# Remote-controlled mining truck, building kit

**Who and why**
- For older children and adults who like a long build and then want a working toy.
- The kit makes a remote-controlled haul truck that drives, steers and tips.

**Look**
- A very large mine truck: two axles, single front tyres, twin rear tyres, railed deck, cab on the left, and a rear-tipping bed with a canopy.
- At least 1,800 pieces.

**Size and mass**
- With the bed down: at most 500 mm long, 330 mm wide and 260 mm high.
- At most 3 kg, empty.

**Performance**
- Payload: 1 kg, heaped anywhere in the bed.
- At least 0.25 m/s on a level floor, on any usable charge.
- Climbs a 1 in 10 ramp fully loaded.
- Turns inside a 1.25 m circle.
- Tips the floor to at least 35° within 30 s, and holds it there without power.
- 0.3 h of driving per charge.

**Use**
- Indoors, dry, with household dust and grit.
- A held wheel or a blocked bed must do no damage.
- Switching on and charging need no pieces removed, bed up or down.
- No wires hang outside or get pinched.

**Must fit**
- The 8 mm studless building system: pin holes 4.9 mm with counterbores 6.1 x 0.8 mm, cross axles 4.8 mm over arms 1.8 mm thick, gears of module 1.
- 7.4 V nominal supply.
- Our USB charging lead: 8.4 V, 0.3 A, 3.5 mm round plug.
- Our 2.4 GHz handset.

**Volume**
- 20,000 kits a year.

**Design reasoning**

## What a full truck asks of its drives

I size everything for 3 kg of truck and 1 kg of load, or 39 N. On a 1 in 10 ramp, with rolling resistance taken as 5 %, the push is 39 × 0.15 = 5.9 N. Tyres of 107 mm turn that into 0.31 N m at the rear axle.

The bed is harder. I estimate it at 0.95 kg with its centre 100 mm ahead of the hinge, which is 0.9 N m. The payload heaped against the headboard, 115 mm ahead, adds 1.1 N m. The lift therefore starts at about 2 N m.

## A frame made of the building system

A one-piece chassis would be stiffer, but it would take the build away from the buyer and miss the piece count. So the frame, deck and bed are beams and panels on the 8 mm grid. Beams are 7.8 mm thick, which leaves 0.2 mm between layers. Two pins or more hold most joints.

Wheelbase is 184 mm. The rear tyres stand 80 and 128 mm from the middle, which makes the truck 300 mm wide. Both axles are rigid. That keeps the frame simple, but a wheel can lift on uneven ground.

## Two motors in the nose, and the big reduction last

Each gearmotor has a 14,000 rpm can and two planetary stages of 1 + 57/9 = 7.33, so 53.8:1 and 260 rpm. With 70 % efficiency it stalls at 0.37 N m. I rate it at 30 % of that, and each bridge limits current to 1.0 A, or 0.13 N m.

Bevels of 20:28 and hub gears of 8:24 give 4.2:1. With half the torque lost in four meshes and dry bearings, one motor at its rated torque gives 0.23 N m at the axle, too little for the ramp. Two give 0.46 N m. They sit side by side behind the grille, and four 24-tooth gears bring them to one straight propeller shaft.

The 3:1 step could sit before the differential. Each half shaft would then carry 0.26 × 1.4 × 3 / 2 = 0.55 N m at the current limit, on a 4.8 mm plastic axle. With that step at the hubs it carries 0.18 N m.

## Holding up a twin wheel

If 15 N on one side lands on the outer tyre, it acts 68 mm outside the nearest bearing, a moment of 1.0 N m. A bare cross axle has a section modulus of about 7.5 mm³ and would see some 135 MPa, about twice what acetal stands. So each rear pair is pinned to a hub with a hollow 8.4 mm spindle, which sees about 22 MPa. Two carriers hold the spindle, and a headed axle through its middle keeps the wheel on.

## Steering against a standing tyre

The kingpins are 24 mm inside the tyres' middles. A 10 N wheel load with friction of 0.8 needs up to 0.19 N m to turn on the spot. The servo stalls at 0.2 N m. On a 12-tooth pinion of 6 mm pitch radius that is 33 N at the rack, and the 16 mm steering arms make it 0.23 N m per wheel at full lock. On a low charge it is 0.20 N m before friction, so steering at a standstill is to be tested. The rack moves 7.5 mm each way, and its shoulders stop the wheels at 28°. A keel under the rack keeps its teeth in mesh when a wheel is held.

## Lifting the bed and leaving it there

Driving the hinge directly would put 2 N m on a 4.8 mm axle. Two screw actuators push the bed instead, 48 mm each side of the middle, clear of the propeller shaft. Their lever about the hinge is shortest with the bed down, at 33 mm, so they need about 31 N each.

Spring clutches slip at 23 N mm, which is about 60 N on each rod. The tipping motor can put 0.26 N m on the cross shaft, so the clutches give way long before it stalls. One cross shaft drives both screws and keeps them in step.

The thread is 3.5 mm with 0.8 mm pitch. Its lead angle is about 5°, and the friction angle of steel on acetal is 8° or more, so the screw holds the bed without a brake. The stroke is 40.5 mm. At 130 rpm the screws move 1.7 mm/s.

## Moulds for millions of pins

At 20,000 kits, the roughly 1,100 pins in each make 22 million a year, so injection moulding suits nearly every plastic piece. Beams, panels and housings are ABS. Pins, axles and gears are acetal, which springs and runs dry. Tyres are thermoplastic rubber, stretched on the rims, and lamps are polycarbonate.

Moulding asks for 0.6° of draft on most walls, pockets between beam holes, and side slides where holes lie across the pull. Most pin holes narrow to 4.9 mm in their middle, where two cores meet.

Actuator screws are headed and thread-rolled in stainless steel. Their rods are sawn from drawn tube and cross-drilled. Can motors, servo works, cells, sockets, tapping screws, shims and spring pins are bought.

## Power at the tail, leads between the rails

The charging lead suits two lithium cells in series. They share a closed box behind the rear axle with the control board. Button, lamp and charging socket face aft, open to the hand with the bed down. With the bed fully up, its floor leaves about 29 mm behind them. A box under the deck would need the deck lifted.

Four flat leads run over the differential and forward between the rails to the servo and the three motors. None crosses a moving joint. The four outputs are wired alike, so a swapped plug only swaps channels.

## Build order and service

The factory closes the motors, servo, actuators and power unit. The buyer starts with the rear axle, tipping gears and propeller shaft, then adds the rails, power unit, steering, drive motors and nose. Leads go in before the deck closes over them. Actuators, bed and wheels follow, and the uprights that tie the front axle's arms come last. Screws close the motors, servo and power unit. The actuators snap shut and are replaced whole, and the rest comes apart by hand.

## Check against the brief

**Size: met.** Length is about 450 mm, width 300 mm and height about 235 mm with the bed down.

**Mass: to be tested.** The estimate is 2.7 kg.

**Pieces: met,** with about 2,000 for the buyer.

**Speed: met by calculation at 7.4 V,** with about 0.32 m/s. At the 6.4 V cut-off it is 0.27 m/s before any voltage lost in the bridges and leads, so that end is to be tested.

**Ramp: met by calculation,** 0.46 N m against 0.31 N m.

**Turning: to be tested.** 184 / tan 28° gives a 346 mm radius at the middle of the rear axle and a circle of about 1.1 m over the front corner. The rear pairs scrub and may widen it.

**Payload and tipping: met by calculation with the load midway across.** The actuators have 60 N each against 31 N. The floor reaches 40°, in about 25 s at 7.4 V and 28 s on a low charge. A load in one front corner leans on one actuator: 14 + 34 = 48 N if it lies 48 mm out, and farther out perhaps over 60 N. The hinge's share must be worked out, and that corner and stability with the load at the tail are to be tested.

**Holding without power: met** by the friction angle.

**Running time: to be tested.** At rated load the two drive motors draw 1.8 A, and 0.55 Ah / 1.8 A = 0.3 h, with nothing left for steering and tipping. Level driving draws less.

**Blocked bed and held wheel: not yet met.** Current limits, thermal fuses and clutches protect the parts, but a blown fuse ends its motor, so the controller must cut a stall first, which it doesn't yet. At 1.0 A a held wheel puts 31 MPa of shear on the propeller shaft, and acetal yields at about 38 MPa. The cross's sharp inner corners raise the stress past that, so the shaft must be steel.

**Dust: to be tested.** The motor caps' pin holes are blind, but nothing has a true seal.

**Wires: not yet met. Switch and charging: met with the bed down.** The leads pass 4 mm over the turning differential, and the clip they need isn't in the model yet. With the bed fully up, the 29 mm behind the socket may be too little for the plug or a finger, so that is to be tested, and the socket and button moved if it is.

**Building system, supply and charging lead: met** in sizes and voltage (4.9 mm holes, 4.8 mm axles, module 1, 7.4 V, 3.5 mm socket). The link to the handset is to be tested.

The weak spots stay open. The propeller shaft is a plastic cross axle. With the bridges at 1.5 A it would carry up to 0.43 N m, which is about 50 MPa in shear, and a held wheel could twist it. So all four are set to 1.0 A. As each motor needs 0.25 A just to idle, that takes 1 − 0.75 / 1.25 = 40 % off the torque. The shaft then sees 0.26 N m × 1.8 mm / 15 mm⁴ = 31 MPa, and acetal yields in shear at about 65 / √3 = 38 MPa. The gearbox is only pinned together, and I estimate that its mesh opens by 0.5 mm at the current limit, three tenths of its depth, even with two uprights tying the shafts. At 1.5 A it would open by 0.85 mm, half its depth. The lower limit leaves 0.54 N m at the axle, enough for the ramp but with less in hand for starting. Before release, a wheel must be held in a test, and the gearbox stiffened if its teeth skip. With rigid axles and an open differential, a lifted rear wheel takes the drive away from the other. The cure is a pivoting front axle, unless the client accepts this, which is still to be asked.

design.py (build123d, millimetres) builds the pieces and their assembly, and ends with product, the parts list, where each made piece names the folder of its shop programs. Part 1 of 3:

FILE: design.py
"""Remote-controlled mining truck, built from a kit of moulded beams, panels, pins, axles and gears."""

import math
from collections import defaultdict
from contextlib import contextmanager
from dataclasses import dataclass, field
from functools import cache, partial
from itertools import combinations

from build123d import *


# ---------------------------------------------------------------- the building system
PITCH = 8  # one stud; every hole, pin and axle mates with the 8 mm studless building standard
THICK = 7.8  # along a hole
WIDE = 7.5  # across a beam
HOLE = 4.9
COUNTERBORE = 6.1
COUNTERBORE_DEEP = 0.8
DRAFT = 0.6  # degrees
SLOPE = math.tan(math.radians(DRAFT))
HALF = THICK / 2
SHOULDER = HALF - COUNTERBORE_DEEP  # where a pin's lip catches
SKIN = 1.2
SIDE_WALL = 1.05  # leaves room for a pin's lip beside it
POCKET = [(0, 1.3), (1, 2.85), (-1, 2.85)]  # lightening pocket between two holes
POCKET_DEEP = 3.2
PANEL_LONG = 11  # studs
PANEL_FACE_HOLES = range(-3, 4)
PANEL_SIDE_HOLES = (-3, -1, 1, 3)
PANEL_BOSS = 7
PANEL_WEB = 3  # ties the bosses along its middle
PANEL_SCOOP = (7.4, 4.6)
FRAME = (7, 5)  # studs
FAIRING = (2, 6)  # studs
FAIRING_SWEEP = 13
FAIRING_HOLES = [(1, 0, 0), (1, 2, 0)]
PIN = 4.86
PIN_BORE = 3.1
PIN_COLLAR = 5.9
PIN_MIDDLE = 4.96
PIN_LIP, PIN_RIB = 0.38, 0.04  # over the shank
PIN_TIP = 0.05  # short of its last stud
PIN_SLOT = (6.7, 1.1)
AXLE = 4.8
AXLE_ARM = 1.8
CROSS_HOLE = 4.72  # grips the tips of an axle's arms
CROSS_HOLE_ARM = 1.84
SLEEVE = 7.3  # bushes, joiners and connectors
BUSH_WAIST = 6.7
LAMP_DEEP = 3.2
LAMP_BORE = 2.6
DRUM = 18.6

# ---------------------------------------------------------------- gears
MODULE = 1
PRESSURE_ANGLE = math.radians(20)
BACKLASH = 0.16  # of a module
GEAR_FACE = 3.8
WIDE_GEARS = {12: 6.2}  # teeth: face
GEAR_WEB = 1.6
BEVEL_TEETH = 12
BEVEL_BACKLASH = 0.34
BEVEL = {"front": 4.1, "web": 6.6, "rim": 7.5, "back": 7.95, "radius": 6.4}  # from the apex
PINION_TEETH, CROWN_TEETH = 20, 28
PINION = {"front": 11.3, "web": 14.8, "rim": 16, "back": 19.9, "radius": 10.4}
CROWN = {"front": 8.2, "web": 10.6, "rim": 11.9, "back": 11.9, "radius": 14.6}
TIP_PINION_TEETH, TIP_WHEEL_TEETH = 12, 24
TIP_PINION = {"front": 8.8, "web": 12.3, "rim": 13.5, "back": 19.9, "radius": 6.7}
TIP_WHEEL = {"front": 3.9, "web": 6.9, "rim": 8.1, "back": 11.9, "radius": 12.1}
CAGE = (22, 18)  # differential cage: diameter, over its flats
CAGE_POCKET = (8.1, 6.7)  # half length, half width
SPIDER_POST = 4.6
RACK_TEETH = 9
RACK_HALF = 28.6  # to the shoulders that stop it
RACK_STUB = 23
RACK_KEEL = 11  # under its axis; keeps the teeth in mesh with a wheel blocked
RACK_EYE = 3  # studs from the middle
STEER_PINION = 12
JOURNAL = 4.7  # plain stubs that turn or slide in a pin hole

# ---------------------------------------------------------------- wheels
TYRE = (107, 44)
TYRE_WALL = 2.4
TYRE_LUGS = 18  # on each side
LUG = {"high": 4, "root": 11, "flank": 11, "lag": 17, "down_to": 42}
RIM = (56, 34)
RIM_SEAT = 51
TYRE_BEAD = 49.8  # stretches onto the seat
RIM_WALL = 1.5
RIM_HUB = 23.4
SPOKES = 6
SPOKE = (8, 3.6)  # wide at the hub, at the rim
SPOKE_RIB = (2.2, 12)  # along each spoke: wide, and high where it meets the rim
STEER_ARM = 2  # studs

# ---------------------------------------------------------------- rear hub, along z from the middle of its flange
HUB_PINION_TEETH, HUB_TEETH = 8, 24
HUB_SHIFT = 0.45  # of a module, from the hub's teeth to the pinion's
HUB_PINION_FACE = 7
HUB_GEAR = (-11.2, -5)  # its teeth, from and to
HUB_NECK = 10
HUB_JOURNAL = 8.4
HUB_BORE = 5.7  # clears the centre axle
HUB_LONG = 6  # studs
HUB_PINS = 3
CARRIER_BOSS = 12
CARRIER_ARMS = [((-3, 0), (3, 0)), ((-1, 2), (1, 2)), ((-1, 0), (-1, 2)), ((1, 0), (1, 2))]

# ---------------------------------------------------------------- linear actuator, along z from its pivot
FORK_GAP = 16.2
FORK_WEB = (8.1, 11.2)
FORK_TOP = 36
FORK_BORE = 12.8
BARREL = 17
BARREL_BORE = 11.5
BARREL_SPIGOT = 13.8
BARREL_ENDS = (28.4, 82.4)
BARREL_CAP = 1.8
BARB = {"wide": 4.4, "slit": 1, "high": 0.6, "crest": 30, "catch": 30.6}  # two snap the barrel into the fork
SHIM = (5, 10, 0.3)  # DIN 988, greased, under the clutch
CLUTCH = {"d": 11.2, "wide": 6, "collar": 6.6, "disc": 12.1, "root": 13.8, "pad": 24.8, "post": 3.5, "finger": 2.15}  # its fingers ratchet at 23 N mm
THRUST_TIP = (1.4, 0.8)  # across, high; so small that the screw turns on it, and the clutch slips at 60 N
RETAINER = (26.8, 28.3)  # holds the screw's head against a pull, and stops the nut
SCREW = {"d": 3.5, "pitch": 0.8, "flats": 5.5, "from": 23.9, "neck": 26.6, "thread": 27.4, "to": 77}  # No. 6-32 UNC
NUT = {"d": 10.2, "long": 11, "thread": 7}
ROD = {"d": 5, "wall": 0.4, "long": 51.4}
ROD_HOLE = (1.5, 2)  # across each end: diameter, from the end
EYE_NECK = 8.2
EYE_SEAT = 4.2  # from the eye to the rod's end
EYE_PIN = {"long": 8, "wall": 0.3, "chamfer": 0.35, "slot": 0.18}  # spring pin ISO 8752
GRIP = 0.06  # interference of metal in plastic

# ---------------------------------------------------------------- gearmotor, output towards +z from its face
MOTOR_D = 37.2
MOTOR_LONG = 49.4
MOTOR_SEAM = -9.2  # between cap and shell
MOTOR_WALL = 1.5
MOTOR_HOLES = 2 * PITCH  # radius of the four pin holes
MOTOR_WELL = (8.8, 1)  # each pin hole is blind, so that no grit reaches the gears: its block's width, and its floor
MOTOR_LUG = {"at": 21.6, "d": 5.6, "thick": 2.5, "angles": (135, 315)}  # two screws close the case
SOCKET = 8
FINE_MODULE = 0.5
SUN_TEETH, PLANET_TEETH, RING_TEETH = 9, 24, 57
SUN_SHIFT = 0.4
PLANETS = 3
PLANET_ORBIT = FINE_MODULE * (SUN_TEETH + PLANET_TEETH) / 2
PLANET_PIN = 2.5
PLANET_FACE = 2.6
STAGE_RATIO = 1 + RING_TEETH / SUN_TEETH
STAGE_Z = (-16.8, -12.4)  # underside of the fast and of the slow planets
CARRIER_DISC = 1.5
RING_D = 33.7
RING_FLOOR = (-18.5, -17)
RING_KEY = (4, 2, 25)  # four keys centre the ring, the shell and the cap on one another: wide, deep in each, degrees from a pin hole
CAN = {"d": 24.2, "flats": 18.3, "long": 26.9, "boss": 8, "shaft": 2, "terminals": 15.6}  # size 260, flat-sided
WINDING = {"volts": 7.4, "rpm": 14000, "idle amps": 0.25, "stall amps": 2.4}
LIMIT_AMPS = 1.0  # set at each bridge; at 1.5 a held wheel could twist the propeller shaft
CORE, CORES = 1.4, 4  # a flat lead: ground, two switched cores, supply
GROMMET = (8.4, 3.6, 0.7)  # its neck in the shell, and its flange

# ---------------------------------------------------------------- servo, output towards +z from its face
SERVO = (39.8, 23.8, 48)
SERVO_OFFSET = -PITCH  # the case's middle from the output
SERVO_HOLES = (-1, -3)  # studs from the output
SERVO_SCREWS = [(8.5, -8.55), (-17.5, 8.55)]  # they close the case
SERVO_NOTCH = (3, CORES * CORE + 0.2)  # for the lead: along the case, wide
SERVO_SEAT = -22.6  # under the ears of the works
WORKS = {"long": 22.8, "wide": 12.2, "ears": 31.4, "ear": 2.5, "up": 6.8, "down": 15.9, "axis": 6.1, "collar": 11.6, "high": 4}
WORKS_SCREWS = (-19.2, 8.6)
SPLINE = (4.8, 3)
SPLINE_TEETH = 20  # the standard output of a micro servo
TAPPING = {"d": 2.2, "pilot": 1.7, "clear": 2.4, "head": 4.2, "high": 1.8, "long": 9.5}

# ---------------------------------------------------------------- power unit, standing on z = 0
UNIT = (71.8, 39.8, 31.8)
UNIT_WALL = 1.7
UNIT_EARS = (5, 1.5)  # studs: outward, up
UNIT_SEAM = 18
UNIT_SCREWS = [(x, y) for x in (-29.4, 29.4) for y in (-13.6, 13.6)]
BOARD = (66.6, 34.6, 1.6)
CELL = (37, 25, 6)
CELL_TAPE = 0.6
CELL_WIRE = 1.4
OUTPUTS = [(x, 13.2) for x in (-16.8, -5.6, 5.6, 16.8)]
OUTPUT = (9.8, 5.6, 12.2)  # keyed four-pole socket, 2 mm pitch
PLUG = (10.6, 7.6, 6)
SWITCH_AT, SWITCH = (21.5, -13.2), (7, 7, 7)  # button, lamp and charging socket look through the wall at -y
BUTTON = (5.6, 7.2)  # stands 4 out of the wall, for a stroke of 2
LAMP_AT, LAMP_WINDOW = (-13, -15.6), 2.4
JACK_AT, JACK = (-6, -12.6), (6.4, 11.5, 6.5)
CELL_PADS = [(30, 7.6 - 3.8 * k) for k in range(5)]  # minus, thermistor and plus of the lower cell; minus and plus of the upper

LOW = (Align.CENTER, Align.CENTER, Align.MIN)
HIGH = (Align.CENTER, Align.CENTER, Align.MAX)
X, Y, Z = Vector(1, 0, 0), Vector(0, 1, 0), Vector(0, 0, 1)


# ================================================================ features that many pieces share
def turned(outline):
    """A body of revolution about z from (radius, z) corners."""
    with BuildPart() as body:
        with BuildSketch(Plane.XZ):
            with BuildLine():
                Polyline(outline, close=True)
            make_face()
        revolve(axis=Axis.Z)
    return body.part


def tapered(d, wide_at, narrow_at):
    """A round boss or core with draft, d across at its wide end."""
    return turned([(0, wide_at), (d / 2, wide_at), (d / 2 - SLOPE * abs(wide_at - narrow_at), narrow_at), (0, narrow_at)])


def drafted(sketch, wide_at, *narrow_at):
    """A sketch on z = wide_at, drawn with draft to one or two other heights."""
    with BuildPart() as body:
        for z in narrow_at:
            extrude(Plane.XY.offset(wide_at) * sketch, abs(z - wide_at), dir=Z if z > wide_at else -Z, taper=DRAFT)
    return body.part


def mitred(sketch, wide_at, narrow_at):
    """Likewise, for a sketch with inside corners: they stay sharp."""
    way = Z if narrow_at > wide_at else -Z
    with BuildPart() as body:
        extrude(Plane.XY.offset(wide_at) * sketch, abs(narrow_at - wide_at), dir=way)
        draft(body.faces().filter_by(Plane.XY, reverse=True), Plane(Z * wide_at, z_dir=way), DRAFT)
    return body.part


def waisted(sketch, low, waist, high):
    """An opening that two cores form, which meet at its waist."""
    with BuildPart() as opening:
        add(drafted(sketch, low, waist))
        add(drafted(sketch, high, waist))
    return opening.part


@cache
def pin_hole(waist=0):
    """The counterbored hole along z that a pin snaps into."""
    floor = COUNTERBORE / 2 - 0.02
    mouth = floor + 2 * SLOPE * (4 - SHOULDER)
    low, high = (HOLE / 2 + SLOPE * abs(z - waist) for z in (-SHOULDER, SHOULDER))
    return turned([(0, -4), (mouth, -4), (floor, -SHOULDER), (low, -SHOULDER), (HOLE / 2, waist), (high, SHOULDER), (floor, SHOULDER), (mouth, 4), (0, 4)])


@cache
def side_hole(inner=-3.3, outer=4):
    """A pin hole that one side core forms, from +z."""
    mouth = COUNTERBORE / 2 - 0.02
    return turned([(0, inner), (HOLE / 2, inner), (HOLE / 2 + SLOPE * (SHOULDER - inner), SHOULDER), (mouth, SHOULDER), (mouth + 2 * SLOPE * (outer - SHOULDER), outer), (0, outer)])


def cross(d, arm):
    with BuildSketch() as section:
        Rectangle(d + 1, arm)
        Rectangle(arm, d + 1)
        Circle(d / 2, mode=Mode.INTERSECT)
    return section.sketch


@cache
def cross_core(mouth, end):
    """Half a cross hole along z, narrowing from its mouth."""
    grow = 2 * SLOPE * abs(mouth - end)
    return mitred(cross(CROSS_HOLE + grow, CROSS_HOLE_ARM + grow), mouth, end)


def cross_hole(low, waist, high):
    with BuildPart() as hole:
        add(cross_core(low, waist))
        add(cross_core(high, waist))
    return hole.part


def facing(at, way):
    """Places a feature that is built along z."""
    return Plane(at, x_dir=Z if abs(way.Z) < 0.5 else X, z_dir=way).location


def half_tooth(radius, teeth, module, shift=0.0, play=BACKLASH):
    """Half the angle that an involute tooth takes up at this radius."""
    base = module * teeth / 2 * math.cos(PRESSURE_ANGLE)
    roll = math.acos(min(base / radius, 1))
    thick = math.pi / 2 + 2 * shift * math.tan(PRESSURE_ANGLE) - play / 2
    return thick / teeth + math.tan(PRESSURE_ANGLE) - PRESSURE_ANGLE - math.tan(roll) + roll


def toothed(teeth, flank):
    """A ring of teeth, the first on +x, from (radius, half angle) at the root, the middle and the tip of a flank."""
    with BuildSketch() as wheel:
        with BuildLine():
            for k in range(teeth):
                at = 2 * math.pi * k / teeth
                rising, falling, following = ([(r * math.cos(a + way * half), r * math.sin(a + way * half)) for r, half in flank] for a, way in ((at, -1), (at, 1), (at + 2 * math.pi / teeth, -1)))
                ThreePointArc(rising)
                Line(rising[2], falling[2])
                ThreePointArc(falling[::-1])
                Line(falling[0], following[0])
        make_face()
    return wheel.sketch


def spur_teeth(teeth, module, shift=0.0, tip=0.9, root=1.2, play=BACKLASH):
    low, high = module * (teeth / 2 + shift - root), module * (teeth / 2 + shift + tip)
    return toothed(teeth, [(r, half_tooth(r, teeth, module, shift, play)) for r in (low, (low + high) / 2, high)])


def bevel_wheel(teeth, mate, size):
    """Straight bevel teeth on their web; the apex is the origin."""
    cone, slant = math.atan2(teeth, mate), MODULE * math.hypot(teeth, mate) / 2
    virtual = teeth / math.cos(cone)
    flank = [(math.tan(cone + math.atan(h * MODULE / slant)), (half_tooth(MODULE * (virtual / 2 + h), virtual, MODULE, play=BEVEL_BACKLASH) + fuller) / math.cos(cone)) for h, fuller in ((-1.15, 0.003), (-0.1, 0), (0.9, 0))]
    with BuildPart() as wheel:
        loft([Plane.XY.offset(z) * toothed(teeth, [(r * z, half) for r, half in flank]) for z in (size["front"], size["web"])], ruled=True)
        add(tapered(2 * size["radius"], size["web"], size["front"]), mode=Mode.INTERSECT)
        add(tapered(2 * size["radius"], size["web"], size["rim"]))
    return wheel.part


# ================================================================ beams, frames and panels
def run(start, end):
    """The cells from one end of a straight arm to the other."""
    count = max(abs(end[0] - start[0]), abs(end[1] - start[1]))
    return [(start[0] + (end[0] - start[0]) * k // max(count, 1), start[1] + (end[1] - start[1]) * k // max(count, 1)) for k in range(count + 1)]


def arm_outline(start, end):
    with BuildSketch() as outline:
        middle = Location(((start[0] + end[0]) * PITCH / 2, (start[1] + end[1]) * PITCH / 2), 90 * (start[1] != end[1]))
        with Locations(middle):
            if start == end:
                Circle(WIDE / 2)
            else:
                SlotCenterToCenter(math.dist(start, end) * PITCH, WIDE)
    return outline.sketch


@cache
def pockets():
    """The four pockets that core out the space between two holes."""
    with BuildPart() as cores:
        with BuildSketch(Plane.XY.offset(HALF)):
            with PolarLocations(0, 2):
                Polygon(POCKET, align=None)
        extrude(amount=-POCKET_DEEP, taper=1)
        mirror(about=Plane.XY)
    return cores.part


def arms_beam(arms):
    with BuildPart() as beam:
        for arm in arms:
            add(drafted(arm_outline(*arm), 0, -HALF, HALF))
        with Locations([(x * PITCH, y * PITCH) for x, y in sorted({cell for arm in arms for cell in run(*arm)})]):
            add(pin_hole(), mode=Mode.SUBTRACT)
        between = [Location(((a[0] + b[0]) * PITCH / 2, (a[1] + b[1]) * PITCH / 2), 90 * (a[1] != b[1])) for arm in arms for a, b in zip(run(*arm), run(*arm)[1:])]
        if between:
            with Locations(between):
                add(pockets(), mode=Mode.SUBTRACT)
    return beam.part


def l_arms(long, foot):
    return [((0, 0), (long - 1, 0)), ((0, 0), (0, foot - 1))]


T_ARMS = [((-1, 0), (1, 0)), ((0, 0), (0, 2))]


def make_beam(holes):
    return arms_beam([((0, 0), (holes - 1, 0))])


def make_l_beam(long, foot):
    return arms_beam(l_arms(long, foot))


def make_t_beam():
    return arms_beam(T_ARMS)


def make_cross_beam(holes):
    """Every second hole lies across the others."""
    with BuildPart() as beam:
        add(drafted(arm_outline((0, 0), (holes - 1, 0)), 0, -HALF, HALF))
        with Locations([facing((k * PITCH, 0, 0), Y if k % 2 else Z) for k in range(holes)]):
            add(pin_hole(), mode=Mode.SUBTRACT)
    return beam.part


def frame_holes():
    x, y = FRAME[0] // 2, FRAME[1] // 2
    faces = [((i, j, 0), Z) for i in range(-x, x + 1, 2) for j in (-y, y)]
    sides = [((i, s * y, 0), s * Y) for i in range(1 - x, x, 2) for s in (-1, 1)]
    return faces + sides + [((s * x, j, 0), s * X) for j in range(1 - y, y) for s in (-1, 1)]


def make_frame():
    long, wide = ((n - 1) * PITCH for n in FRAME)
    sides = [(Vector(cell) * PITCH, way) for cell, way in frame_holes() if way != Z]
    with BuildPart() as frame:
        with BuildSketch(mode=Mode.PRIVATE) as outline:
            RectangleRounded(long + WIDE, wide + WIDE, WIDE / 2)
        with BuildSketch(mode=Mode.PRIVATE) as window:
            Rectangle(long - WIDE, wide - WIDE)
            with Locations([Location(at - way * (SHOULDER + 1), (0, 0, 90 * abs(way.Y))) for at, way in sides]):
                Rectangle(2.06, COUNTERBORE)  # room for a pin's collar or lip
        add(drafted(outline.sketch, 0, -HALF, HALF))
        add(waisted(window.sketch, -HALF, 0, HALF), mode=Mode.SUBTRACT)
        with Locations([Vector(cell) * PITCH for cell, way in frame_holes() if way == Z]):
            add(pin_hole(), mode=Mode.SUBTRACT)
        with Locations([facing(at, way) for at, way in sides]):
            add(side_hole(), mode=Mode.SUBTRACT)
    return frame.part


def panel_holes(studs):
    x, y = PANEL_LONG // 2, studs // 2
    sides = [((i, s * y, 0), s * Y) for i in PANEL_SIDE_HOLES for s in (-1, 1)]
    return [((i, 0, 0), Z) for i in PANEL_FACE_HOLES] + sides + [((s * x, j, 0), s * X) for j in range(-y, y + 1) for s in (-1, 1)]


def make_panel(studs):
    """Smooth towards +z and cored out from behind, with pin holes in its four edges and along its middle."""
    long, wide, under = PANEL_LONG * PITCH - 0.2, studs * PITCH - 0.2, HALF - SKIN
    bar = HALF + SHOULDER - 0.06
    with BuildPart() as panel:
        with BuildSketch(mode=Mode.PRIVATE) as outline:
            RectangleRounded(long, wide, 0.6)
        with BuildSketch(mode=Mode.PRIVATE) as hollow:
            Rectangle(long - 2 * bar, wide - 2 * SIDE_WALL)
            with Locations([(i * PITCH, s * wide / 2) for i in PANEL_SIDE_HOLES for s in (-1, 1)]):
                Rectangle(PANEL_BOSS, 2 * bar, mode=Mode.SUBTRACT)
        add(drafted(outline.sketch, under, -HALF, HALF))
        add(mitred(hollow.sketch, -HALF, under), mode=Mode.SUBTRACT)
        with BuildSketch(mode=Mode.PRIVATE) as web:
            Rectangle((len(PANEL_FACE_HOLES) - 1) * PITCH, PANEL_WEB)
        add(drafted(web.sketch, under, -HALF))
        with Locations([(i * PITCH, 0) for i in PANEL_FACE_HOLES]):
            add(tapered(WIDE, under, -HALF))
            add(pin_hole(under), mode=Mode.SUBTRACT)
        with Locations([facing(Vector(cell) * PITCH, way) for cell, way in panel_holes(studs) if way != Z]):
            add(side_hole(), mode=Mode.SUBTRACT)
        with BuildSketch(Plane.XY.offset(HALF)):
            with GridLocations((PANEL_LONG - 3) * PITCH + 1, PITCH, 2, studs):
                SlotOverall(*PANEL_SCOOP)
        extrude(amount=-SKIN, taper=30, mode=Mode.SUBTRACT)  # scoops behind the end holes
    return panel.part


def fairing_outline(inset=0.0):
    long, high = (studs * PITCH - 0.2 - 2 * inset for studs in FAIRING)
    with BuildSketch() as outline:
        with Locations(((FAIRING[0] - 1) * PITCH / 2, (FAIRING[1] - 1) * PITCH / 2)):
            Rectangle(long, high)
        corners = outline.vertices().sort_by(Axis((0, 0, 0), (1, 1, 0)))
        fillet(corners[-1], FAIRING_SWEEP - inset)
    return outline.sketch


def make_fairing():
    """The cab's curved side: smooth towards +z and cored out from behind."""
    under = HALF - SKIN
    with BuildPart() as fairing:
        add(drafted(fairing_outline(), under, -HALF, HALF))
        add(drafted(fairing_outline(SKIN), -HALF, under), mode=Mode.SUBTRACT)
        with Locations([Vector(cell) * PITCH for cell in FAIRING_HOLES]):
            add(tapered(WIDE, under, -HALF))
            add(pin_hole(under), mode=Mode.SUBTRACT)
    return fairing.part


# ================================================================ pins, axles and connectors, along x
def pin_end(studs):
    """Outline of a pin from its collar outward, as (x, radius); the middle of a long pin is a press fit."""
    middle = [(1.1, PIN / 2), (1.4, PIN_MIDDLE / 2), (PITCH - 1.4, PIN_MIDDLE / 2), (PITCH - 1.1, PIN / 2)] if studs > 1 else []
    return [(0.75, PIN_COLLAR / 2), (0.8, PIN / 2), *middle, (studs * PITCH - PIN_TIP, PIN / 2)]


def pin_lip(studs):
    """A friction rib, then a catch with a ramp each way. It stands off the pin's axis, so it rises only where a finger can give."""
    tip, catch, rib = studs * PITCH - PIN_TIP, (studs - 0.5) * PITCH + SHOULDER + 0.02, PIN / 2 - PIN_LIP + PIN_RIB
    start = tip - PIN_SLOT[0] + 0.6
    return turned([(0, start), (rib - 0.15, start), (rib, start + 0.6), (rib, catch), (PIN / 2, catch + 0.25), (PIN / 2, catch + 0.35), (rib - 0.08, tip), (0, tip)])


def pin_core(studs, way, floor=0, bore=PIN_BORE):
    """The core that hollows one end of a pin."""
    return facing((0, 0, 0), way) * tapered(bore, studs * PITCH - PIN_TIP, floor)


def pin_body(outline, ends):
    """A hollow pin with two fingers at each end; ends: (studs, way, floor of the bore, its diameter if not the usual)."""
    long, wide = PIN_SLOT
    with BuildPart() as pin:
        with Locations(facing((0, 0, 0), X)):
            add(turned([(0, outline[0][0]), *((r, x) for x, r in outline), (0, outline[-1][0])]))
        for studs, way, *bore in ends:
            with Locations([facing((0, side * PIN_LIP, 0), way) for side in (-1, 1)]):
                add(pin_lip(studs))
            add(pin_core(studs, way, *bore), mode=Mode.SUBTRACT)
            with BuildSketch(mode=Mode.PRIVATE) as slots:
                with Locations(way * (studs * PITCH - PIN_TIP)):
                    Rectangle(2 * long, wide)
                    with Locations(way * (PIN_BORE / 2 - PIN_TIP)):
                        Rectangle(PIN_BORE, PITCH)  # gives the fingers' ends their draft
                if studs > 1:
                    with Locations(way * (PITCH / 2 + 0.4)):
                        Rectangle(long - 1.4, wide)  # lets the middle give
            for slot in slots.faces():
                for z in (-PIN_COLLAR / 2, PIN_COLLAR / 2):
                    add(mitred(slot, z, 0), mode=Mode.SUBTRACT)
    return pin.part


def make_pin(studs):
    """One stud on the -x side of the collar, the others on the +x side."""
    return pin_body([(-x, r) for x, r in pin_end(1)[::-1]] + pin_end(studs - 1), [(1, -X, 0), (studs - 1, X, 0)])


def axle_body(start, end):
    with BuildPart() as axle:
        extrude(Plane.YZ.offset(start) * cross(AXLE, AXLE_ARM), end - start)
        tip = AXLE / 2 - 0.5
        add(facing((0, 0, 0), X) * turned([(0, start), (tip, start), (tip + 1, start + 1), (tip + 1, end - 1), (tip, end), (0, end)]), mode=Mode.INTERSECT)
    return axle.part


def make_axle(studs):
    return axle_body(0.1 - PITCH / 2, (studs - 0.5) * PITCH - 0.1)


def make_stop_axle(studs):
    """An axle with a flat head at its -x end."""
    with BuildPart() as axle:
        add(axle_body(-PITCH / 2 - 0.7, (studs - 0.5) * PITCH - 0.1))
        with Locations(facing((-PITCH / 2, 0, 0), -X)):
            Cylinder(COUNTERBORE / 2, 1, align=LOW)
    return axle.part


def make_axle_pin(studs):
    """A pin of one stud, and an axle on the +x side of its collar."""
    with BuildPart() as pin:
        add(pin_body([(-x, r) for x, r in pin_end(1)[::-1]] + [(0.05, PIN_COLLAR / 2)], [(1, -X, 1.2)]))
        add(axle_body(-0.6, (studs - 1) * PITCH - 0.1))
    return pin.part


def make_lamp():
    """A lens two studs wide, on a pin under one of them."""
    with BuildPart() as lamp:
        add(pin_body([(-x, r) for x, r in pin_end(1)[::-1]] + [(0.1, PIN_COLLAR / 2)], [(1, -X, -0.2, LAMP_BORE)]))
        with BuildSketch(mode=Mode.PRIVATE) as lens:
            with Locations((0.05 + LAMP_DEEP / 2, PITCH / 2)):
                RectangleRounded(LAMP_DEEP, PITCH + THICK, 0.5)
        add(drafted(lens.sketch, 0, -HALF, HALF))
        add(pin_core(1, -X, -0.2, LAMP_BORE), mode=Mode.SUBTRACT)
    return lamp.part


def make_bush(studs):
    end, r, waist = studs * PITCH / 2 - 0.05, SLEEVE / 2, BUSH_WAIST / 2
    with BuildPart() as bush:
        with Locations(facing((0, 0, 0), X)):
            add(turned([(0, -end), (r, -end), (r, 1 - end), (waist, 1.4 - end), (waist, end - 1.4), (r, end - 1), (r, end), (0, end)]))
            add(cross_hole(-end, 0, end), mode=Mode.SUBTRACT)
    return bush.part


def make_joiner():
    end = PITCH - 0.1
    with BuildPart() as joiner:
        with Locations(facing((0, 0, 0), X)):
            add(turned([(0, -end), (SLEEVE / 2 - 0.3, -end), (SLEEVE / 2, 0.3 - end), (SLEEVE / 2, end - 0.3), (SLEEVE / 2 - 0.3, end), (0, end)]))
            add(cross_hole(-end, 0, end), mode=Mode.SUBTRACT)
    return joiner.part


CONNECTORS = {"end connector": [X], "straight connector": [X, -X], "elbow connector": [X, Y]}
SOCKET_FLOOR, SOCKET_MOUTH = PITCH / 2, 1.5 * PITCH - 0.1


def make_connector(kind):
    """An eye along z, with an axle socket in each of its arms."""
    with BuildPart() as connector:
        add(drafted(arm_outline((0, 0), (0, 0)), 0, -HALF, HALF))
        with Locations([facing((0, 0, 0), way) for way in CONNECTORS[kind]]):
            add(turned([(0, 0.6), (SLEEVE / 2 - 0.8, 0.6), (SLEEVE / 2 - 0.1, SOCKET_FLOOR), (SLEEVE / 2 - 0.1, SOCKET_MOUTH), (0, SOCKET_MOUTH)]))
            add(cross_core(SOCKET_MOUTH, SOCKET_FLOOR), mode=Mode.SUBTRACT)
        add(pin_hole(), mode=Mode.SUBTRACT)
    return connector.part


def make_cross_block():
    """A pin hole along z, and one stud further a cross hole along y."""
    with BuildPart() as block:
        with BuildSketch(mode=Mode.PRIVATE) as plan:
            Circle(WIDE / 2)
            Rectangle(2 * PITCH, WIDE, align=(Align.MIN, Align.CENTER))
        add(drafted(plan.sketch, 0, -HALF, HALF))
        with BuildSketch(Plane.XZ):
            SlotCenterToCenter(2 * PITCH, THICK - 0.02)
        extrude(amount=PITCH, both=True, mode=Mode.INTERSECT)
        add(pin_hole(), mode=Mode.SUBTRACT)
        with Locations(facing((PITCH, 0, 0), Y)):
            add(cross_hole(-4, 0, 4), mode=Mode.SUBTRACT)
    return block.part


def make_drum():
    """A plain wheel; two of them make an air cleaner."""
    bore = DRUM - 2 * SKIN
    with BuildPart() as drum:
        for way in (-1, 1):
            add(tapered(DRUM, 0, way * HALF))
            add(tapered(bore, way * HALF, way * GEAR_WEB / 2), mode=Mode.SUBTRACT)
            add(tapered(SLEEVE, 0, way * HALF))
        with PolarLocations((bore + SLEEVE) / 4, 6):
            Cylinder((bore - SLEEVE) / 4 - 0.7, THICK, mode=Mode.SUBTRACT)
        add(cross_hole(-HALF, 0, HALF), mode=Mode.SUBTRACT)
    return drum.part


# ================================================================ drive line, along z
def make_gear(teeth):
    inside_rim, face = MODULE * (teeth - 2.4) - 2 * GEAR_WEB, WIDE_GEARS.get(teeth, GEAR_FACE)
    with BuildPart() as gear:
        extrude(spur_teeth(teeth, MODULE, tip=0.85), face / 2, both=True)
        if inside_rim > SLEEVE + 3:
            for way in (-1, 1):
                add(tapered(inside_rim, way * face / 2, way * GEAR_WEB / 2), mode=Mode.SUBTRACT)
            with PolarLocations((inside_rim + SLEEVE) / 4, 4, start_angle=45):
                Cylinder((inside_rim - SLEEVE) / 4 - 0.8, face, mode=Mode.SUBTRACT)
        add(drafted(arm_outline((0, 0), (0, 0)), 0, -HALF, HALF))
        add(cross_hole(-HALF, 0, HALF), mode=Mode.SUBTRACT)
    return gear.part


def make_bevel_gear(keyed=True):
    """With a cross hole, or with a round one for the differential's post."""
    with BuildPart() as gear:
        add(bevel_wheel(BEVEL_TEETH, BEVEL_TEETH, BEVEL))
        for end in (BEVEL["front"], BEVEL["back"]):
            add(tapered(SLEEVE, BEVEL["web"], end))
            add(cross_core(end, BEVEL["web"]) if keyed else tapered(SPIDER_POST + 0.25, end, BEVEL["web"]), mode=Mode.SUBTRACT)
    return gear.part


def make_bevel_pinion():
    with BuildPart() as gear:
        add(Rot(0, 0, 180 / PINION_TEETH) * bevel_wheel(PINION_TEETH, CROWN_TEETH, PINION))
        add(tapered(PINION["front"], PINION["front"], PINION["web"] - 0.5), mode=Mode.SUBTRACT)
        add(tapered(SLEEVE, PINION["web"], PINION["front"] + 0.8))
        add(tapered(SLEEVE, PINION["web"], PINION["back"]))
        add(cross_hole(PINION["front"], PINION["web"], PINION["back"]), mode=Mode.SUBTRACT)
    return gear.part


def make_tipping_pinion():
    with BuildPart() as gear:
        add(bevel_wheel(TIP_PINION_TEETH, TIP_WHEEL_TEETH, TIP_PINION))
        add(tapered(SLEEVE, TIP_PINION["web"], TIP_PINION["back"]))
        add(cross_hole(TIP_PINION["front"], TIP_PINION["web"], TIP_PINION["back"]), mode=Mode.SUBTRACT)
    return gear.part


def make_tipping_wheel():
    """Its hub reaches to the side of the frame, which takes its thrust."""
    with BuildPart() as gear:
        add(bevel_wheel(TIP_WHEEL_TEETH, TIP_PINION_TEETH, TIP_WHEEL))
        for end in (TIP_WHEEL["front"], TIP_WHEEL["back"]):
            add(tapered(SLEEVE, TIP_WHEEL["web"], end))
        add(cross_hole(TIP_WHEEL["front"], TIP_WHEEL["web"], TIP_WHEEL["back"]), mode=Mode.SUBTRACT)
    return gear.part


def cage_pocket(reach=CAGE[0]):
    """The room for the three bevels, open towards +x."""
    long, wide = CAGE_POCKET
    with BuildPart() as pocket:
        with BuildSketch(Plane.YZ.offset(-long)):
            Rectangle(2 * wide - 4.4, 2 * long)
        with BuildSketch(Plane.YZ.offset(0.45 - long)):
            Rectangle(2 * wide, 2 * long + 0.01)
        with BuildSketch(Plane.YZ.offset(reach)):
            Rectangle(2 * (wide + SLOPE * (reach + long)), 2 * long + 0.02)
        loft(ruled=True)
    return pocket.part


def make_differential():
    """Crown wheel and open cage in one, with a post for the spider gear."""
    end = CROWN["back"]
    with BuildPart() as cage:
        add(bevel_wheel(CROWN_TEETH, PINION_TEETH, CROWN))
        with BuildSketch(mode=Mode.PRIVATE) as outline:
            Circle(CAGE[0] / 2)
            Rectangle(CAGE[0] + 1, CAGE[1], mode=Mode.INTERSECT)
        add(drafted(outline.sketch, CROWN["web"], -end))
        add(cage_pocket(), mode=Mode.SUBTRACT)
        with Locations(facing((0, 0, 0), -X)):
            add(tapered(SPIDER_POST, CAGE_POCKET[0] + 0.1, BEVEL["front"]))
        for way in (-1, 1):
            add(tapered(HOLE + 0.08, way * end, way * (CAGE_POCKET[0] - 0.1)), mode=Mode.SUBTRACT)
    return cage.part


def make_hub_pinion():
    with BuildPart() as gear:
        extrude(spur_teeth(HUB_PINION_TEETH, MODULE, HUB_SHIFT, tip=0.85, root=1.15), HUB_PINION_FACE / 2, both=True)
        Cylinder(HUB_PINION_TEETH * MODULE / 2 - 0.8, THICK)
        add(cross_hole(-HALF, 0, HALF), mode=Mode.SUBTRACT)
    return gear.part


HUB_HOLES = [(tuple(X.rotate(Axis.Z, 360 * k / SPOKES)), Z) for k in range(SPOKES)]  # in the hub's flange and in the rim


def make_wheel_hub():
    """Flange, final gear and hollow spindle in one: three pins take the torque to the rim, and the spindle carries the twin wheel's overhang."""
    inner, outer = HUB_GEAR
    shoulder, end = -PITCH - HALF, (1 - HUB_LONG) * PITCH - HALF
    with BuildPart() as hub:
        add(tapered(RIM_HUB, -SHOULDER, HALF))
        with Locations([Vector(cell) * PITCH for cell, _ in HUB_HOLES]):
            add(side_hole(), mode=Mode.SUBTRACT)
        with Locations((0, 0, shoulder)):
            Cylinder(HUB_NECK / 2, -SHOULDER - shoulder, align=LOW)
        teeth = Rot(0, 0, 180 / HUB_TEETH) * spur_teeth(HUB_TEETH, MODULE, -HUB_SHIFT, tip=0.95, root=1.1)
        extrude(Plane.XY.offset(inner) * teeth, outer - inner)
        with BuildPart(mode=Mode.SUBTRACT):  # cores the gear out
            add(tapered(MODULE * (HUB_TEETH - 3.1) - 2 * GEAR_WEB, inner, outer - 2))
            add(tapered(HUB_NECK + 0.2, outer - 2, inner), mode=Mode.SUBTRACT)
        add(tapered(HUB_JOURNAL, shoulder, end))
        add(tapered(SLEEVE + 0.25, HALF, -PITCH / 2 - 0.1), mode=Mode.SUBTRACT)  # takes the rim's boss
        add(tapered(HUB_BORE, -PITCH / 2, end + THICK), mode=Mode.SUBTRACT)
        add(cross_core(end, end + THICK), mode=Mode.SUBTRACT)
    return hub.part


CARRIER_HOLES = sorted({cell for arm in CARRIER_ARMS for cell in run(*arm)} - set(run((-1, 0), (1, 0))))


def make_hub_carrier():
    """A beam with a bearing for the hub's spindle, and two studs above it one for the pinion's axle."""
    with BuildPart() as carrier:
        for arm in CARRIER_ARMS:
            add(drafted(arm_outline(*arm), 0, -HALF, HALF))
        for way in (-1, 1):
            add(tapered(CARRIER_BOSS, 0, way * HALF))
        with Locations([(x * PITCH, y * PITCH) for x, y in CARRIER_HOLES]):
            add(pin_hole(), mode=Mode.SUBTRACT)
        for way in (-1, 1):
            add(tapered(HUB_JOURNAL + 0.2, way * HALF, 0), mode=Mode.SUBTRACT)
            with GridLocations(2 * PITCH + 1, 1, 2, 1):
                add(tapered(HOLE - 0.3, way * HALF, GEAR_WEB / 2 * way), mode=Mode.SUBTRACT)  # cores out the corners
    return carrier.part


def make_rack():
    """Slides along x on two stubs; its teeth face +z, and a hollow keel stiffens it between its eyes."""
    line, step = PITCH - MODULE * STEER_PINION / 2, math.pi * MODULE
    lean = math.tan(PRESSURE_ANGLE)
    gap, keel = step / 4 + BACKLASH / 4, 2 * (RACK_EYE - 0.5) * PITCH - 0.6
    with BuildPart() as rack:
        with BuildSketch(mode=Mode.PRIVATE) as plan:
            RectangleRounded(2 * RACK_HALF, WIDE, 0.6)
        add(drafted(plan.sketch, 0, -HALF, HALF))
        with BuildSketch(mode=Mode.PRIVATE) as box:
            RectangleRounded(keel, WIDE - 0.3, 1.6)
        add(drafted(box.sketch, -1, -RACK_KEEL))
        with Locations((0, 0, line + 0.8 * MODULE)):
            Box((RACK_TEETH + 2) * step, PITCH, PITCH, align=LOW, mode=Mode.SUBTRACT)
        with BuildSketch(Plane.XZ):
            with GridLocations(step, 1, RACK_TEETH + 2, 1):
                Polygon([(way * (gap + lean * h), line + h) for way, h in ((-1, -1.2), (1, -1.2), (1, 2), (-1, 2))], align=None)
        extrude(amount=PITCH, both=True, mode=Mode.SUBTRACT)
        with BuildSketch(mode=Mode.PRIVATE) as hollow:
            RectangleRounded(keel - 3, WIDE - 3.2, 1)
        add(drafted(hollow.sketch, -RACK_KEEL, -0.8), mode=Mode.SUBTRACT)
        with Locations([facing((0, 0, 0), way) for way in (X, -X)]):
            add(turned([(0, RACK_HALF - 0.2), (JOURNAL / 2, RACK_HALF - 0.2), (JOURNAL / 2, RACK_HALF + RACK_STUB - 0.5), (JOURNAL / 2 - 0.5, RACK_HALF + RACK_STUB), (0, RACK_HALF + RACK_STUB)]))
            add(tapered(PIN_BORE - 0.5, RACK_HALF + RACK_STUB, RACK_HALF + 1), mode=Mode.SUBTRACT)
        with GridLocations(2 * RACK_EYE * PITCH, 1, 2, 1):
            add(pin_hole(), mode=Mode.SUBTRACT)
    return rack.part


KNUCKLE_BORE = (-PITCH / 2 + 0.1, 1.5 * PITCH - 0.1)


def make_knuckle():
    """Kingpin along z, wheel bearing along +y, steering arm along +x."""
    post = 1.5 * PITCH - 0.05
    with BuildPart() as knuckle:
        for way in (-1, 1):
            add(tapered(WIDE, 0, way * post))
            add(tapered(JOURNAL + 0.06, way * post, way * (post + THICK)))
            add(tapered(PIN_BORE - 0.3, way * (post + THICK), way * HALF), mode=Mode.SUBTRACT)
        with BuildSketch(mode=Mode.PRIVATE) as arm:
            with Locations((STEER_ARM * PITCH / 2 + 1.5, 0)):
                Rectangle(STEER_ARM * PITCH - 3, 3)
            with Locations((STEER_ARM * PITCH, 0)):
                Circle(WIDE / 2)
        add(drafted(arm.sketch, 0, -HALF, HALF))
        with Locations(facing((0, 0, 0), Y)):
            add(turned([(0, KNUCKLE_BORE[0]), (SLEEVE / 2, KNUCKLE_BORE[0]), (SLEEVE / 2, KNUCKLE_BORE[1]), (0, KNUCKLE_BORE[1])]))
            for end in KNUCKLE_BORE:
                add(tapered(HOLE + SLOPE * 2 * THICK, end, PITCH / 2), mode=Mode.SUBTRACT)
        with Locations((STEER_ARM * PITCH, 0)):
            add(pin_hole(), mode=Mode.SUBTRACT)
    return knuckle.part


# ================================================================ wheels, outer side towards +z
def make_rim():
    r, end, seat = RIM[0] / 2, RIM[1] / 2, RIM_SEAT / 2
    bore = seat - RIM_WALL
    with BuildPart() as rim:
        add(turned([(bore - 0.2, 0), (bore - 0.05, end - 3), (bore + 0.9, end), (r, end), (r, end - 1.3), (seat, end - 1.6), (seat, 1.6 - end), (r, 1.3 - end), (r, -end), (bore, -end)]))
        with BuildSketch(mode=Mode.PRIVATE) as star:
            Circle(RIM_HUB / 2)
            with PolarLocations(0, SPOKES):
                Polygon([(PITCH, -SPOKE[0] / 2), (bore + 0.6, -SPOKE[1] / 2), (bore + 0.6, SPOKE[1] / 2), (PITCH, SPOKE[0] / 2)], align=None)
        for z in (-HALF, HALF):
            add(mitred(star.sketch, 0, z))
        with BuildPart(mode=Mode.PRIVATE) as rib:
            with BuildSketch(mode=Mode.PRIVATE) as plan:
                Rectangle(r, SPOKE_RIB[0], align=(Align.MIN, Align.CENTER))
            add(drafted(plan.sketch, HALF - 0.2, end))
            add(turned([(RIM_HUB / 2, HALF - 0.2), (bore + 0.6, HALF - 0.2), (bore + 0.6, SPOKE_RIB[1])]), mode=Mode.INTERSECT)
        with PolarLocations(0, SPOKES):
            add(rib.part)
        with BuildSketch(mode=Mode.PRIVATE) as channel:
            Polygon([(RIM_HUB / 2 + 0.6, -2.1), (bore - 1, -0.6), (bore - 1, 0.6), (RIM_HUB / 2 + 0.6, 2.1)], align=None)
        with PolarLocations(0, SPOKES):
            add(drafted(channel.sketch, -HALF, HALF - 1.6), mode=Mode.SUBTRACT)
        add(tapered(SLEEVE, -HALF, -PITCH - HALF))
        with PolarLocations(PITCH, SPOKES):
            add(pin_hole(), mode=Mode.SUBTRACT)
        add(cross_hole(-PITCH - HALF, 0, HALF), mode=Mode.SUBTRACT)
    return rim.part


def casing(crown, side, bead, bead_z):
    """A tyre's section about z, from bead to bead."""
    with BuildPart() as ring:
        with BuildSketch(Plane.XZ):
            with BuildLine():
                shoulder = (crown - 2.4, side - 4)
                ThreePointArc((shoulder[0], -shoulder[1]), (crown, 0), shoulder)
                for way in (-1, 1):
                    corner = (crown - 7.4, way * (side - 0.3))
                    ThreePointArc((shoulder[0], way * shoulder[1]), (crown - 4.3, way * (side - 1.4)), corner)
                    ThreePointArc(corner, (crown - 13, way * (side - 0.3)), (RIM[0] / 2 + 0.6, way * (bead_z + 1.6)))
                    Polyline((RIM[0] / 2 + 0.6, way * (bead_z + 1.6)), (RIM[0] / 2 + 0.2, way * (bead_z + 0.2)), (bead, way * bead_z))
                Line((bead, -bead_z), (bead, bead_z))
            make_face()
        revolve(axis=Axis.Z)
    return ring.part


def tyre_room(wall=TYRE_WALL):
    return casing(TYRE[0] / 2 - LUG["high"] - wall, TYRE[1] / 2 - 1 - wall, TYRE_BEAD / 2 - 1, RIM[1] / 2 - 1.65 - 1.25 * wall)


def tyre_lug(way):
    """One arm of a chevron, from the middle of the tread down over the shoulder."""
    r, side, half = TYRE[0] / 2, TYRE[1] / 2, LUG["root"] / 2
    lag = LUG["lag"]
    plan = [(-half - lag / 2, -1.5), (half - 1.5 - lag / 2, -1.5), (half + lag * 0.42, side - 6), (half + lag * 0.42, side + 2), (lag * 0.42 - half, side + 2), (lag * 0.42 - half, side - 4.5)]
    with BuildPart() as lug:
        with BuildSketch(Plane.YZ.offset(LUG["down_to"] - 4)):
            Polygon([(y, way * z) for y, z in plan][::way], align=None)
        extrude(amount=r - LUG["down_to"] + 5, dir=X, taper=LUG["flank"])
        with BuildSketch(Plane.XZ.rotated((0, 0, 180))):
            with BuildLine():
                shoulder, flank = (r, way * (side - 13)), (LUG["down_to"] + 3, way * side)
                Polyline(flank, (LUG["down_to"], way * side), (LUG["down_to"] - 2, way * (side - 2)), (LUG["down_to"], -2 * way), (r, -2 * way), shoulder)
                TangentArc(shoulder, flank, tangent=(0, way))
            make_face()
        revolve(axis=Axis.Z, mode=Mode.INTERSECT)
    return lug.part


def make_tyre():
    """Hollow, with two staggered rows of chevron lugs."""
    with BuildPart() as tyre:
        add(casing(TYRE[0] / 2 - LUG["high"], TYRE[1] / 2 - 1, TYRE_BEAD / 2, RIM[1] / 2 - 1.65))
        for way in (1, -1):
            lug = tyre_lug(way)
            with PolarLocations(0, TYRE_LUGS, start_angle=(1 - way) * 90 / TYRE_LUGS):
                add(lug)
        add(tyre_room(), mode=Mode.SUBTRACT)
    return tyre.part


# ================================================================ linear actuator
CUP_FLOOR = FORK_WEB[1] + 0.1


def barb_window(way):
    """Through the wall of the fork's cup."""
    low, high = BARREL_ENDS[0], BARB["catch"] + 0.05
    with BuildPart() as window:
        with Locations(way * BARREL / 2 + Z * low):
            Box(BARB["wide"] + 0.3, BARREL - BARREL_BORE, high - low, align=LOW)
    return window.part


def make_actuator_fork():
    """Swings on the cross shaft, along y; its cup holds the clutch, a ledge the retainer, and two windows the barrel."""
    low, high = FORK_WEB
    with BuildPart() as fork:
        with BuildSketch(mode=Mode.PRIVATE) as web:
            RectangleRounded(BARREL, FORK_GAP + THICK - 0.2, 1)
        add(drafted(web.sketch, high, -PITCH))
        with BuildSketch(mode=Mode.PRIVATE) as gap:
            Rectangle(2 * BARREL, FORK_GAP + 0.2)
        add(drafted(gap.sketch, -PITCH, low), mode=Mode.SUBTRACT)
        with BuildSketch(Plane.XZ):
            Circle(WIDE / 2 + 0.4)
            Polygon([(-WIDE / 2 - 0.4, 0), (WIDE / 2 + 0.4, 0), (BARREL / 2 + 0.2, low), (BARREL / 2 + 0.2, high), (-0.2 - BARREL / 2, high), (-0.2 - BARREL / 2, low)], align=None)
        extrude(amount=BARREL, both=True, mode=Mode.INTERSECT)
        add(tapered(BARREL - 0.2, high, FORK_TOP))
        add(tapered(BARREL_SPIGOT + 0.3, FORK_TOP, RETAINER[0]), mode=Mode.SUBTRACT)
        add(tapered(FORK_BORE, RETAINER[0], CUP_FLOOR), mode=Mode.SUBTRACT)
        add(tapered(HOLE + 0.22, high + 0.2, low), mode=Mode.SUBTRACT)
        with Locations([facing((0, 0, 0), way) for way in (Y, -Y)]):
            add(tapered(HOLE + 0.08, FORK_GAP / 2 + HALF, FORK_GAP / 2 - 0.2), mode=Mode.SUBTRACT)
        for way in (Y, -Y):
            add(barb_window(way), mode=Mode.SUBTRACT)
    return fork.part


def make_actuator_barrel():
    """Two fingers are slit out of its spigot; their barbs snap into the fork."""
    low, top = BARREL_ENDS
    spigot = BARREL_SPIGOT / 2
    with BuildPart() as barrel:
        add(tapered(BARREL, FORK_TOP, top))
        chamfer(barrel.edges().group_by(Axis.Z)[-1], 0.8)
        add(tapered(BARREL_SPIGOT + 0.08, FORK_TOP, low))
        with BuildPart():
            add(turned([(0, low + 0.2), (spigot - 0.1, low + 0.2), (spigot + BARB["high"], BARB["crest"]), (spigot + BARB["high"], BARB["catch"]), (0, BARB["catch"])]))
            Box(BARB["wide"], BARREL, FORK_TOP, align=LOW, mode=Mode.INTERSECT)
        with GridLocations(BARB["wide"] + BARB["slit"], 1, 2, 1):
            Box(BARB["slit"], BARREL, FORK_TOP, align=LOW, mode=Mode.SUBTRACT)
        add(tapered(BARREL_BORE, low, top - BARREL_CAP), mode=Mode.SUBTRACT)
        add(tapered(ROD["d"] + 0.25, top - BARREL_CAP, top), mode=Mode.SUBTRACT)
    return barrel.part


def make_actuator_clutch():
    """Along x. A bevel gear drives its cross stub; the tip of its post takes the screw's thrust, and two fingers ratchet over the hexagon when overloaded."""
    across, high = THRUST_TIP
    post_top, collar = SCREW["from"] - 0.03 - high, CLUTCH["collar"] / 2
    seat, pad, inner = CUP_FLOOR + SHIM[2] + 0.03, (SCREW["flats"] - GRIP) / 2, SCREW["flats"] / 2 + 0.25
    root, tip, outer = CLUTCH["root"], SCREW["neck"], inner + CLUTCH["finger"]
    with BuildPart() as clutch:
        with Locations(facing((0, 0, 0), X) * Pos(0, 0, CLUTCH["root"])):
            Cylinder(CLUTCH["d"] / 2, SCREW["neck"] - CLUTCH["root"], align=LOW)
        with BuildSketch():
            Polygon([(root, inner), (CLUTCH["pad"] - 0.4, inner), (CLUTCH["pad"], pad), (tip - 0.4, pad), (tip, inner), (tip, outer), (root, outer)], align=None)
            mirror(about=Plane.XZ)
            with Locations((CLUTCH["root"], 0)):
                Rectangle(post_top - CLUTCH["root"], CLUTCH["post"], align=(Align.MIN, Align.CENTER))
        extrude(amount=CLUTCH["wide"] / 2, both=True, mode=Mode.INTERSECT)
        with Locations(facing((0, 0, 0), X)):
            add(turned([(0, FORK_WEB[0]), (AXLE / 2 + 0.01, FORK_WEB[0]), (AXLE / 2 + 0.01, seat), (collar, seat), (collar, seat + 0.3), (CLUTCH["disc"] / 2, seat + 0.3), (CLUTCH["disc"] / 2, CLUTCH["root"]), (0, CLUTCH["root"])]))
            add(turned([(0, post_top), (across / 2 + high, post_top), (across / 2, post_top + high), (0, post_top + high)]))
        extrude(Plane.YZ.offset(BEVEL["front"]) * cross(AXLE, AXLE_ARM), FORK_WEB[0] - BEVEL["front"])
    return clutch.part


def make_thrust_washer():
    bore, outside, thick = SHIM
    with BuildPart() as washer:
        Cylinder(outside / 2, thick, align=LOW)
        Cylinder(bore / 2, thick, align=LOW, mode=Mode.SUBTRACT)
    return washer.part


SCREW_BLANK = SCREW["d"] - 0.65 * SCREW["pitch"]


def make_actuator_screw():
    r, blank = SCREW["d"] / 2, SCREW_BLANK / 2
    with BuildPart() as screw:
        with BuildSketch(Plane.XY.offset(SCREW["from"])):
            RegularPolygon(SCREW["flats"] / 2, 6, major_radius=False)
        extrude(amount=SCREW["neck"] - SCREW["from"])
        add(turned([(0, SCREW["neck"]), (blank, SCREW["neck"]), (blank, SCREW["thread"]), (r, SCREW["thread"]), (r, SCREW["to"]), (0, SCREW["to"])]))
    return screw.part


def make_actuator_retainer():
    with BuildPart() as retainer:
        add(tapered(BARREL_SPIGOT - 0.1, *RETAINER))
        add(tapered(SCREW["d"] + 0.3, *RETAINER[::-1]), mode=Mode.SUBTRACT)
    return retainer.part


def make_actuator_rod():
    """Four holes key it into the nut, and two take the eye's pin."""
    d, inset = ROD_HOLE
    with BuildPart() as rod:
        Cylinder(ROD["d"] / 2, ROD["long"], align=LOW)
        Cylinder(ROD["d"] / 2 - ROD["wall"], ROD["long"], align=LOW, mode=Mode.SUBTRACT)
        with Locations([facing(Z * z, way) for z, way in ((inset, X), (inset, Y), (ROD["long"] - inset, Y))]):
            Cylinder(d / 2, 2 * ROD["d"], mode=Mode.SUBTRACT)
    return rod.part

def make_actuator_nut(bore=SCREW["d"]):
    """Moulded over the rod's foot."""
    with BuildPart() as nut:
        add(tapered(NUT["d"], NUT["thread"], 0))
        add(tapered(NUT["d"], NUT["thread"], NUT["long"]))
        Cylinder(bore / 2, NUT["thread"], align=LOW, mode=Mode.SUBTRACT)
        with Locations((0, 0, NUT["thread"])):
            Cylinder(ROD["d"] / 2, NUT["long"], align=LOW, mode=Mode.SUBTRACT)
            with Locations([facing(Z * ROD_HOLE[1], way) for way in (X, Y)]):
                Cylinder(ROD_HOLE[0] / 2, ROD["d"] + 1)  # runs into the rod's holes
            Cylinder(ROD["d"] / 2 - ROD["wall"], NUT["long"], align=LOW, mode=Mode.SUBTRACT)
    return nut.part


def eye_socket():
    return facing((0, 0, 0), X) * tapered(ROD["d"] + 0.1, EYE_NECK, EYE_SEAT)


def make_actuator_eye():
    """An eye along z, and along x a socket in which the rod is pinned."""
    with BuildPart() as eye:
        add(drafted(arm_outline((0, 0), (0, 0)), 0, -HALF, HALF))
        with Locations(facing((0, 0, 0), X)):
            add(turned([(0, 0.6), (SLEEVE / 2 - 0.8, 0.6), (EYE_PIN["long"] / 2, SOCKET_FLOOR), (EYE_PIN["long"] / 2, EYE_NECK), (0, EYE_NECK)]))
        add(eye_socket(), mode=Mode.SUBTRACT)
        add(pin_hole(), mode=Mode.SUBTRACT)
        with Locations((EYE_SEAT + ROD_HOLE[1], 0)):
            Cylinder(ROD_HOLE[0] / 2, 2 * EYE_PIN["long"], mode=Mode.SUBTRACT)
    return eye.part


def make_eye_pin():
    """Drawn as fitted. It springs against the holes of the steel rod, so the eye is not strained; its slot lies in the line of the load."""
    radius, long = ROD_HOLE[0] / 2, EYE_PIN["long"]
    with BuildPart() as pin:
        Cylinder(radius, long)
        chamfer(pin.edges().filter_by(GeomType.CIRCLE), EYE_PIN["chamfer"], EYE_PIN["wall"] / 2)
        Cylinder(radius - EYE_PIN["wall"], long, mode=Mode.SUBTRACT)
        with Locations((0, -radius)):
            Box(EYE_PIN["slot"], 2 * radius, long, mode=Mode.SUBTRACT)
    return pin.part


# ================================================================ gearmotor
CAP_BACK = -PITCH + 0.1
CAP_UNDER = -0.1 - MOTOR_WALL
LEAD_AT = 13.4  # the lead's slot from the axis


def lug_outline():
    """The ear for one screw, on +x."""
    root = MOTOR_D / 2 - 1
    with BuildSketch() as outline:
        with Locations((MOTOR_LUG["at"], 0)):
            Circle(MOTOR_LUG["d"] / 2)
            Rectangle(MOTOR_LUG["at"] - root, MOTOR_LUG["d"], align=(Align.MAX, Align.CENTER))
    return outline.sketch


LUGS = [Rot(0, 0, angle) for angle in MOTOR_LUG["angles"]]


def lip_window(reach=MOTOR_D / 2 + PITCH):
    """Room for a pin's lip under the hole on +x; it opens to the outside only."""
    low, start = MOTOR_SEAM + MOTOR_WELL[1], MOTOR_HOLES - COUNTERBORE / 2
    with BuildPart() as window:
        with Locations((start, 0, low)):
            Box(reach - start, COUNTERBORE, -PITCH / 2 - SHOULDER - low, align=(Align.MIN, Align.CENTER, Align.MIN))
    return window.part


def make_motor_cap():
    with BuildPart() as cap:
        add(tapered(MOTOR_D, CAP_UNDER, -0.1))
        add(tapered(MOTOR_D, CAP_UNDER, MOTOR_SEAM))
        with Locations(LUGS):
            add(drafted(lug_outline(), CAP_UNDER, MOTOR_SEAM, -0.1))
            add(Pos(MOTOR_LUG["at"], 0) * tapered(TAPPING["pilot"] + 0.1, MOTOR_SEAM, CAP_UNDER + 0.2), mode=Mode.SUBTRACT)
        with BuildSketch(mode=Mode.PRIVATE) as hollow:
            Circle(MOTOR_D / 2 - MOTOR_WALL)
            with PolarLocations(MOTOR_HOLES, 4):
                RectangleRounded(MOTOR_WELL[0], MOTOR_WELL[0], 1.6, mode=Mode.SUBTRACT)
        add(drafted(hollow.sketch, MOTOR_SEAM, CAP_UNDER), mode=Mode.SUBTRACT)
        add(tapered(SOCKET + 2 * MOTOR_WALL, CAP_UNDER, STAGE_Z[1] + PLANET_FACE + CARRIER_DISC + 0.3))
        add(tapered(SOCKET + 0.26, MOTOR_SEAM, 0), mode=Mode.SUBTRACT)
        with PolarLocations(MOTOR_HOLES, 4):
            add(drafted(arm_outline((0, 0), (0, 0)), CAP_UNDER, MOTOR_SEAM, -0.1))
            add(Pos(0, 0, -PITCH / 2) * side_hole(), mode=Mode.SUBTRACT)
        with PolarLocations(0, 4):
            add(lip_window(), mode=Mode.SUBTRACT)
        extrude(Plane.XY.offset(MOTOR_SEAM) * ring_keys(0.16, 2), RING_KEY[1] + 0.1, taper=1, mode=Mode.SUBTRACT)
    return cap.part


def ring_keys(play=0.0, beyond=0.0):
    with BuildSketch() as keys:
        with PolarLocations(RING_D / 2, 4, start_angle=RING_KEY[2]):
            Rectangle(2 * MOTOR_WALL + 0.2 + beyond, RING_KEY[0] + play)
    return keys.sketch


def grommet_outline(more=0.0):
    with BuildSketch() as outline:
        SlotOverall(GROMMET[0] + more, GROMMET[1] + more)
    return outline.sketch


def make_motor_grommet():
    """Its flange lies on z = 0, inside the shell; it is squeezed in the shell, and grips the lead."""
    with BuildPart() as grommet:
        extrude(grommet_outline(2 * GROMMET[2]), GROMMET[2] + 0.3)
        extrude(grommet_outline(0.16), -MOTOR_WALL)
        with BuildSketch(Plane.XY.offset(-MOTOR_WALL)):
            SlotOverall(CORES * CORE + 0.1, CORE)
        extrude(amount=2 * MOTOR_WALL, mode=Mode.SUBTRACT)
    return grommet.part


def make_motor_shell():
    floor = 0.1 - MOTOR_LONG + MOTOR_WALL
    with BuildPart() as shell:
        add(tapered(MOTOR_D, MOTOR_SEAM, 0.1 - MOTOR_LONG))
        chamfer(shell.edges().group_by(Axis.Z)[0], 1)
        with Locations(LUGS):
            add(drafted(lug_outline(), MOTOR_SEAM, MOTOR_SEAM - MOTOR_LUG["thick"]))
            add(Pos(MOTOR_LUG["at"], 0) * tapered(TAPPING["clear"] + 0.1, MOTOR_SEAM - MOTOR_LUG["thick"], MOTOR_SEAM), mode=Mode.SUBTRACT)
        add(tapered(MOTOR_D - 2 * MOTOR_WALL, MOTOR_SEAM, floor), mode=Mode.SUBTRACT)
        with BuildSketch(mode=Mode.PRIVATE) as rib:
            with Locations(((CAN["d"] + RING_D) / 4 + 0.3, 0)):
                Rectangle((RING_D - CAN["d"]) / 2 + 0.5, MOTOR_WALL)
        with PolarLocations(0, 2):
            add(drafted(rib.sketch, floor, RING_FLOOR[0] - 3.2))  # cradle the can
        add(tapered(CAN["boss"] - 2, floor, RING_FLOOR[0] - CAN["long"] - 1.8))
        extrude(Plane.XY.offset(MOTOR_SEAM) * ring_keys(0.16, 2), -RING_KEY[1], taper=1, mode=Mode.SUBTRACT)
        extrude(Pos(0, LEAD_AT, floor) * grommet_outline(), -MOTOR_WALL, mode=Mode.SUBTRACT)
    return shell.part


def can_outline(play=0.0):
    with BuildSketch() as outline:
        Circle(CAN["d"] / 2 + play)
        Rectangle(2 * CAN["d"], CAN["flats"] + 2 * play, mode=Mode.INTERSECT)
    return outline.sketch


def make_motor_ring():
    """Ring gear of both stages; the collar behind its floor holds the can by its flats."""
    back, floor = RING_FLOOR
    with BuildPart() as ring:
        add(tapered(RING_D, MOTOR_SEAM, back))
        for way in (-1, 1):
            extrude(Plane.XY.offset(MOTOR_SEAM) * ring_keys(), way * RING_KEY[1], taper=1)
        gaps = Rot(0, 0, 180 / RING_TEETH) * spur_teeth(RING_TEETH, FINE_MODULE, -SUN_SHIFT, tip=1.15, root=0.65, play=-BACKLASH)
        extrude(Plane.XY.offset(floor) * gaps, MOTOR_SEAM - floor, mode=Mode.SUBTRACT)
        add(drafted(can_outline(MOTOR_WALL), back, back - 3))
        add(drafted(can_outline(0.08), back - 3, back), mode=Mode.SUBTRACT)
        add(tapered(CAN["boss"] + 0.1, back, floor), mode=Mode.SUBTRACT)
    return ring.part


def carrier(under, d):
    """A disc over the planets that stand on z = under, with their pins."""
    disc = under + PLANET_FACE + 0.15
    with BuildPart() as plate:
        add(tapered(d, disc, disc + CARRIER_DISC))
        with PolarLocations(PLANET_ORBIT, PLANETS):
            add(tapered(PLANET_PIN, disc, under))
    return plate.part


def sun_teeth():
    return spur_teeth(SUN_TEETH, FINE_MODULE, SUN_SHIFT, tip=0.75, root=1.05)
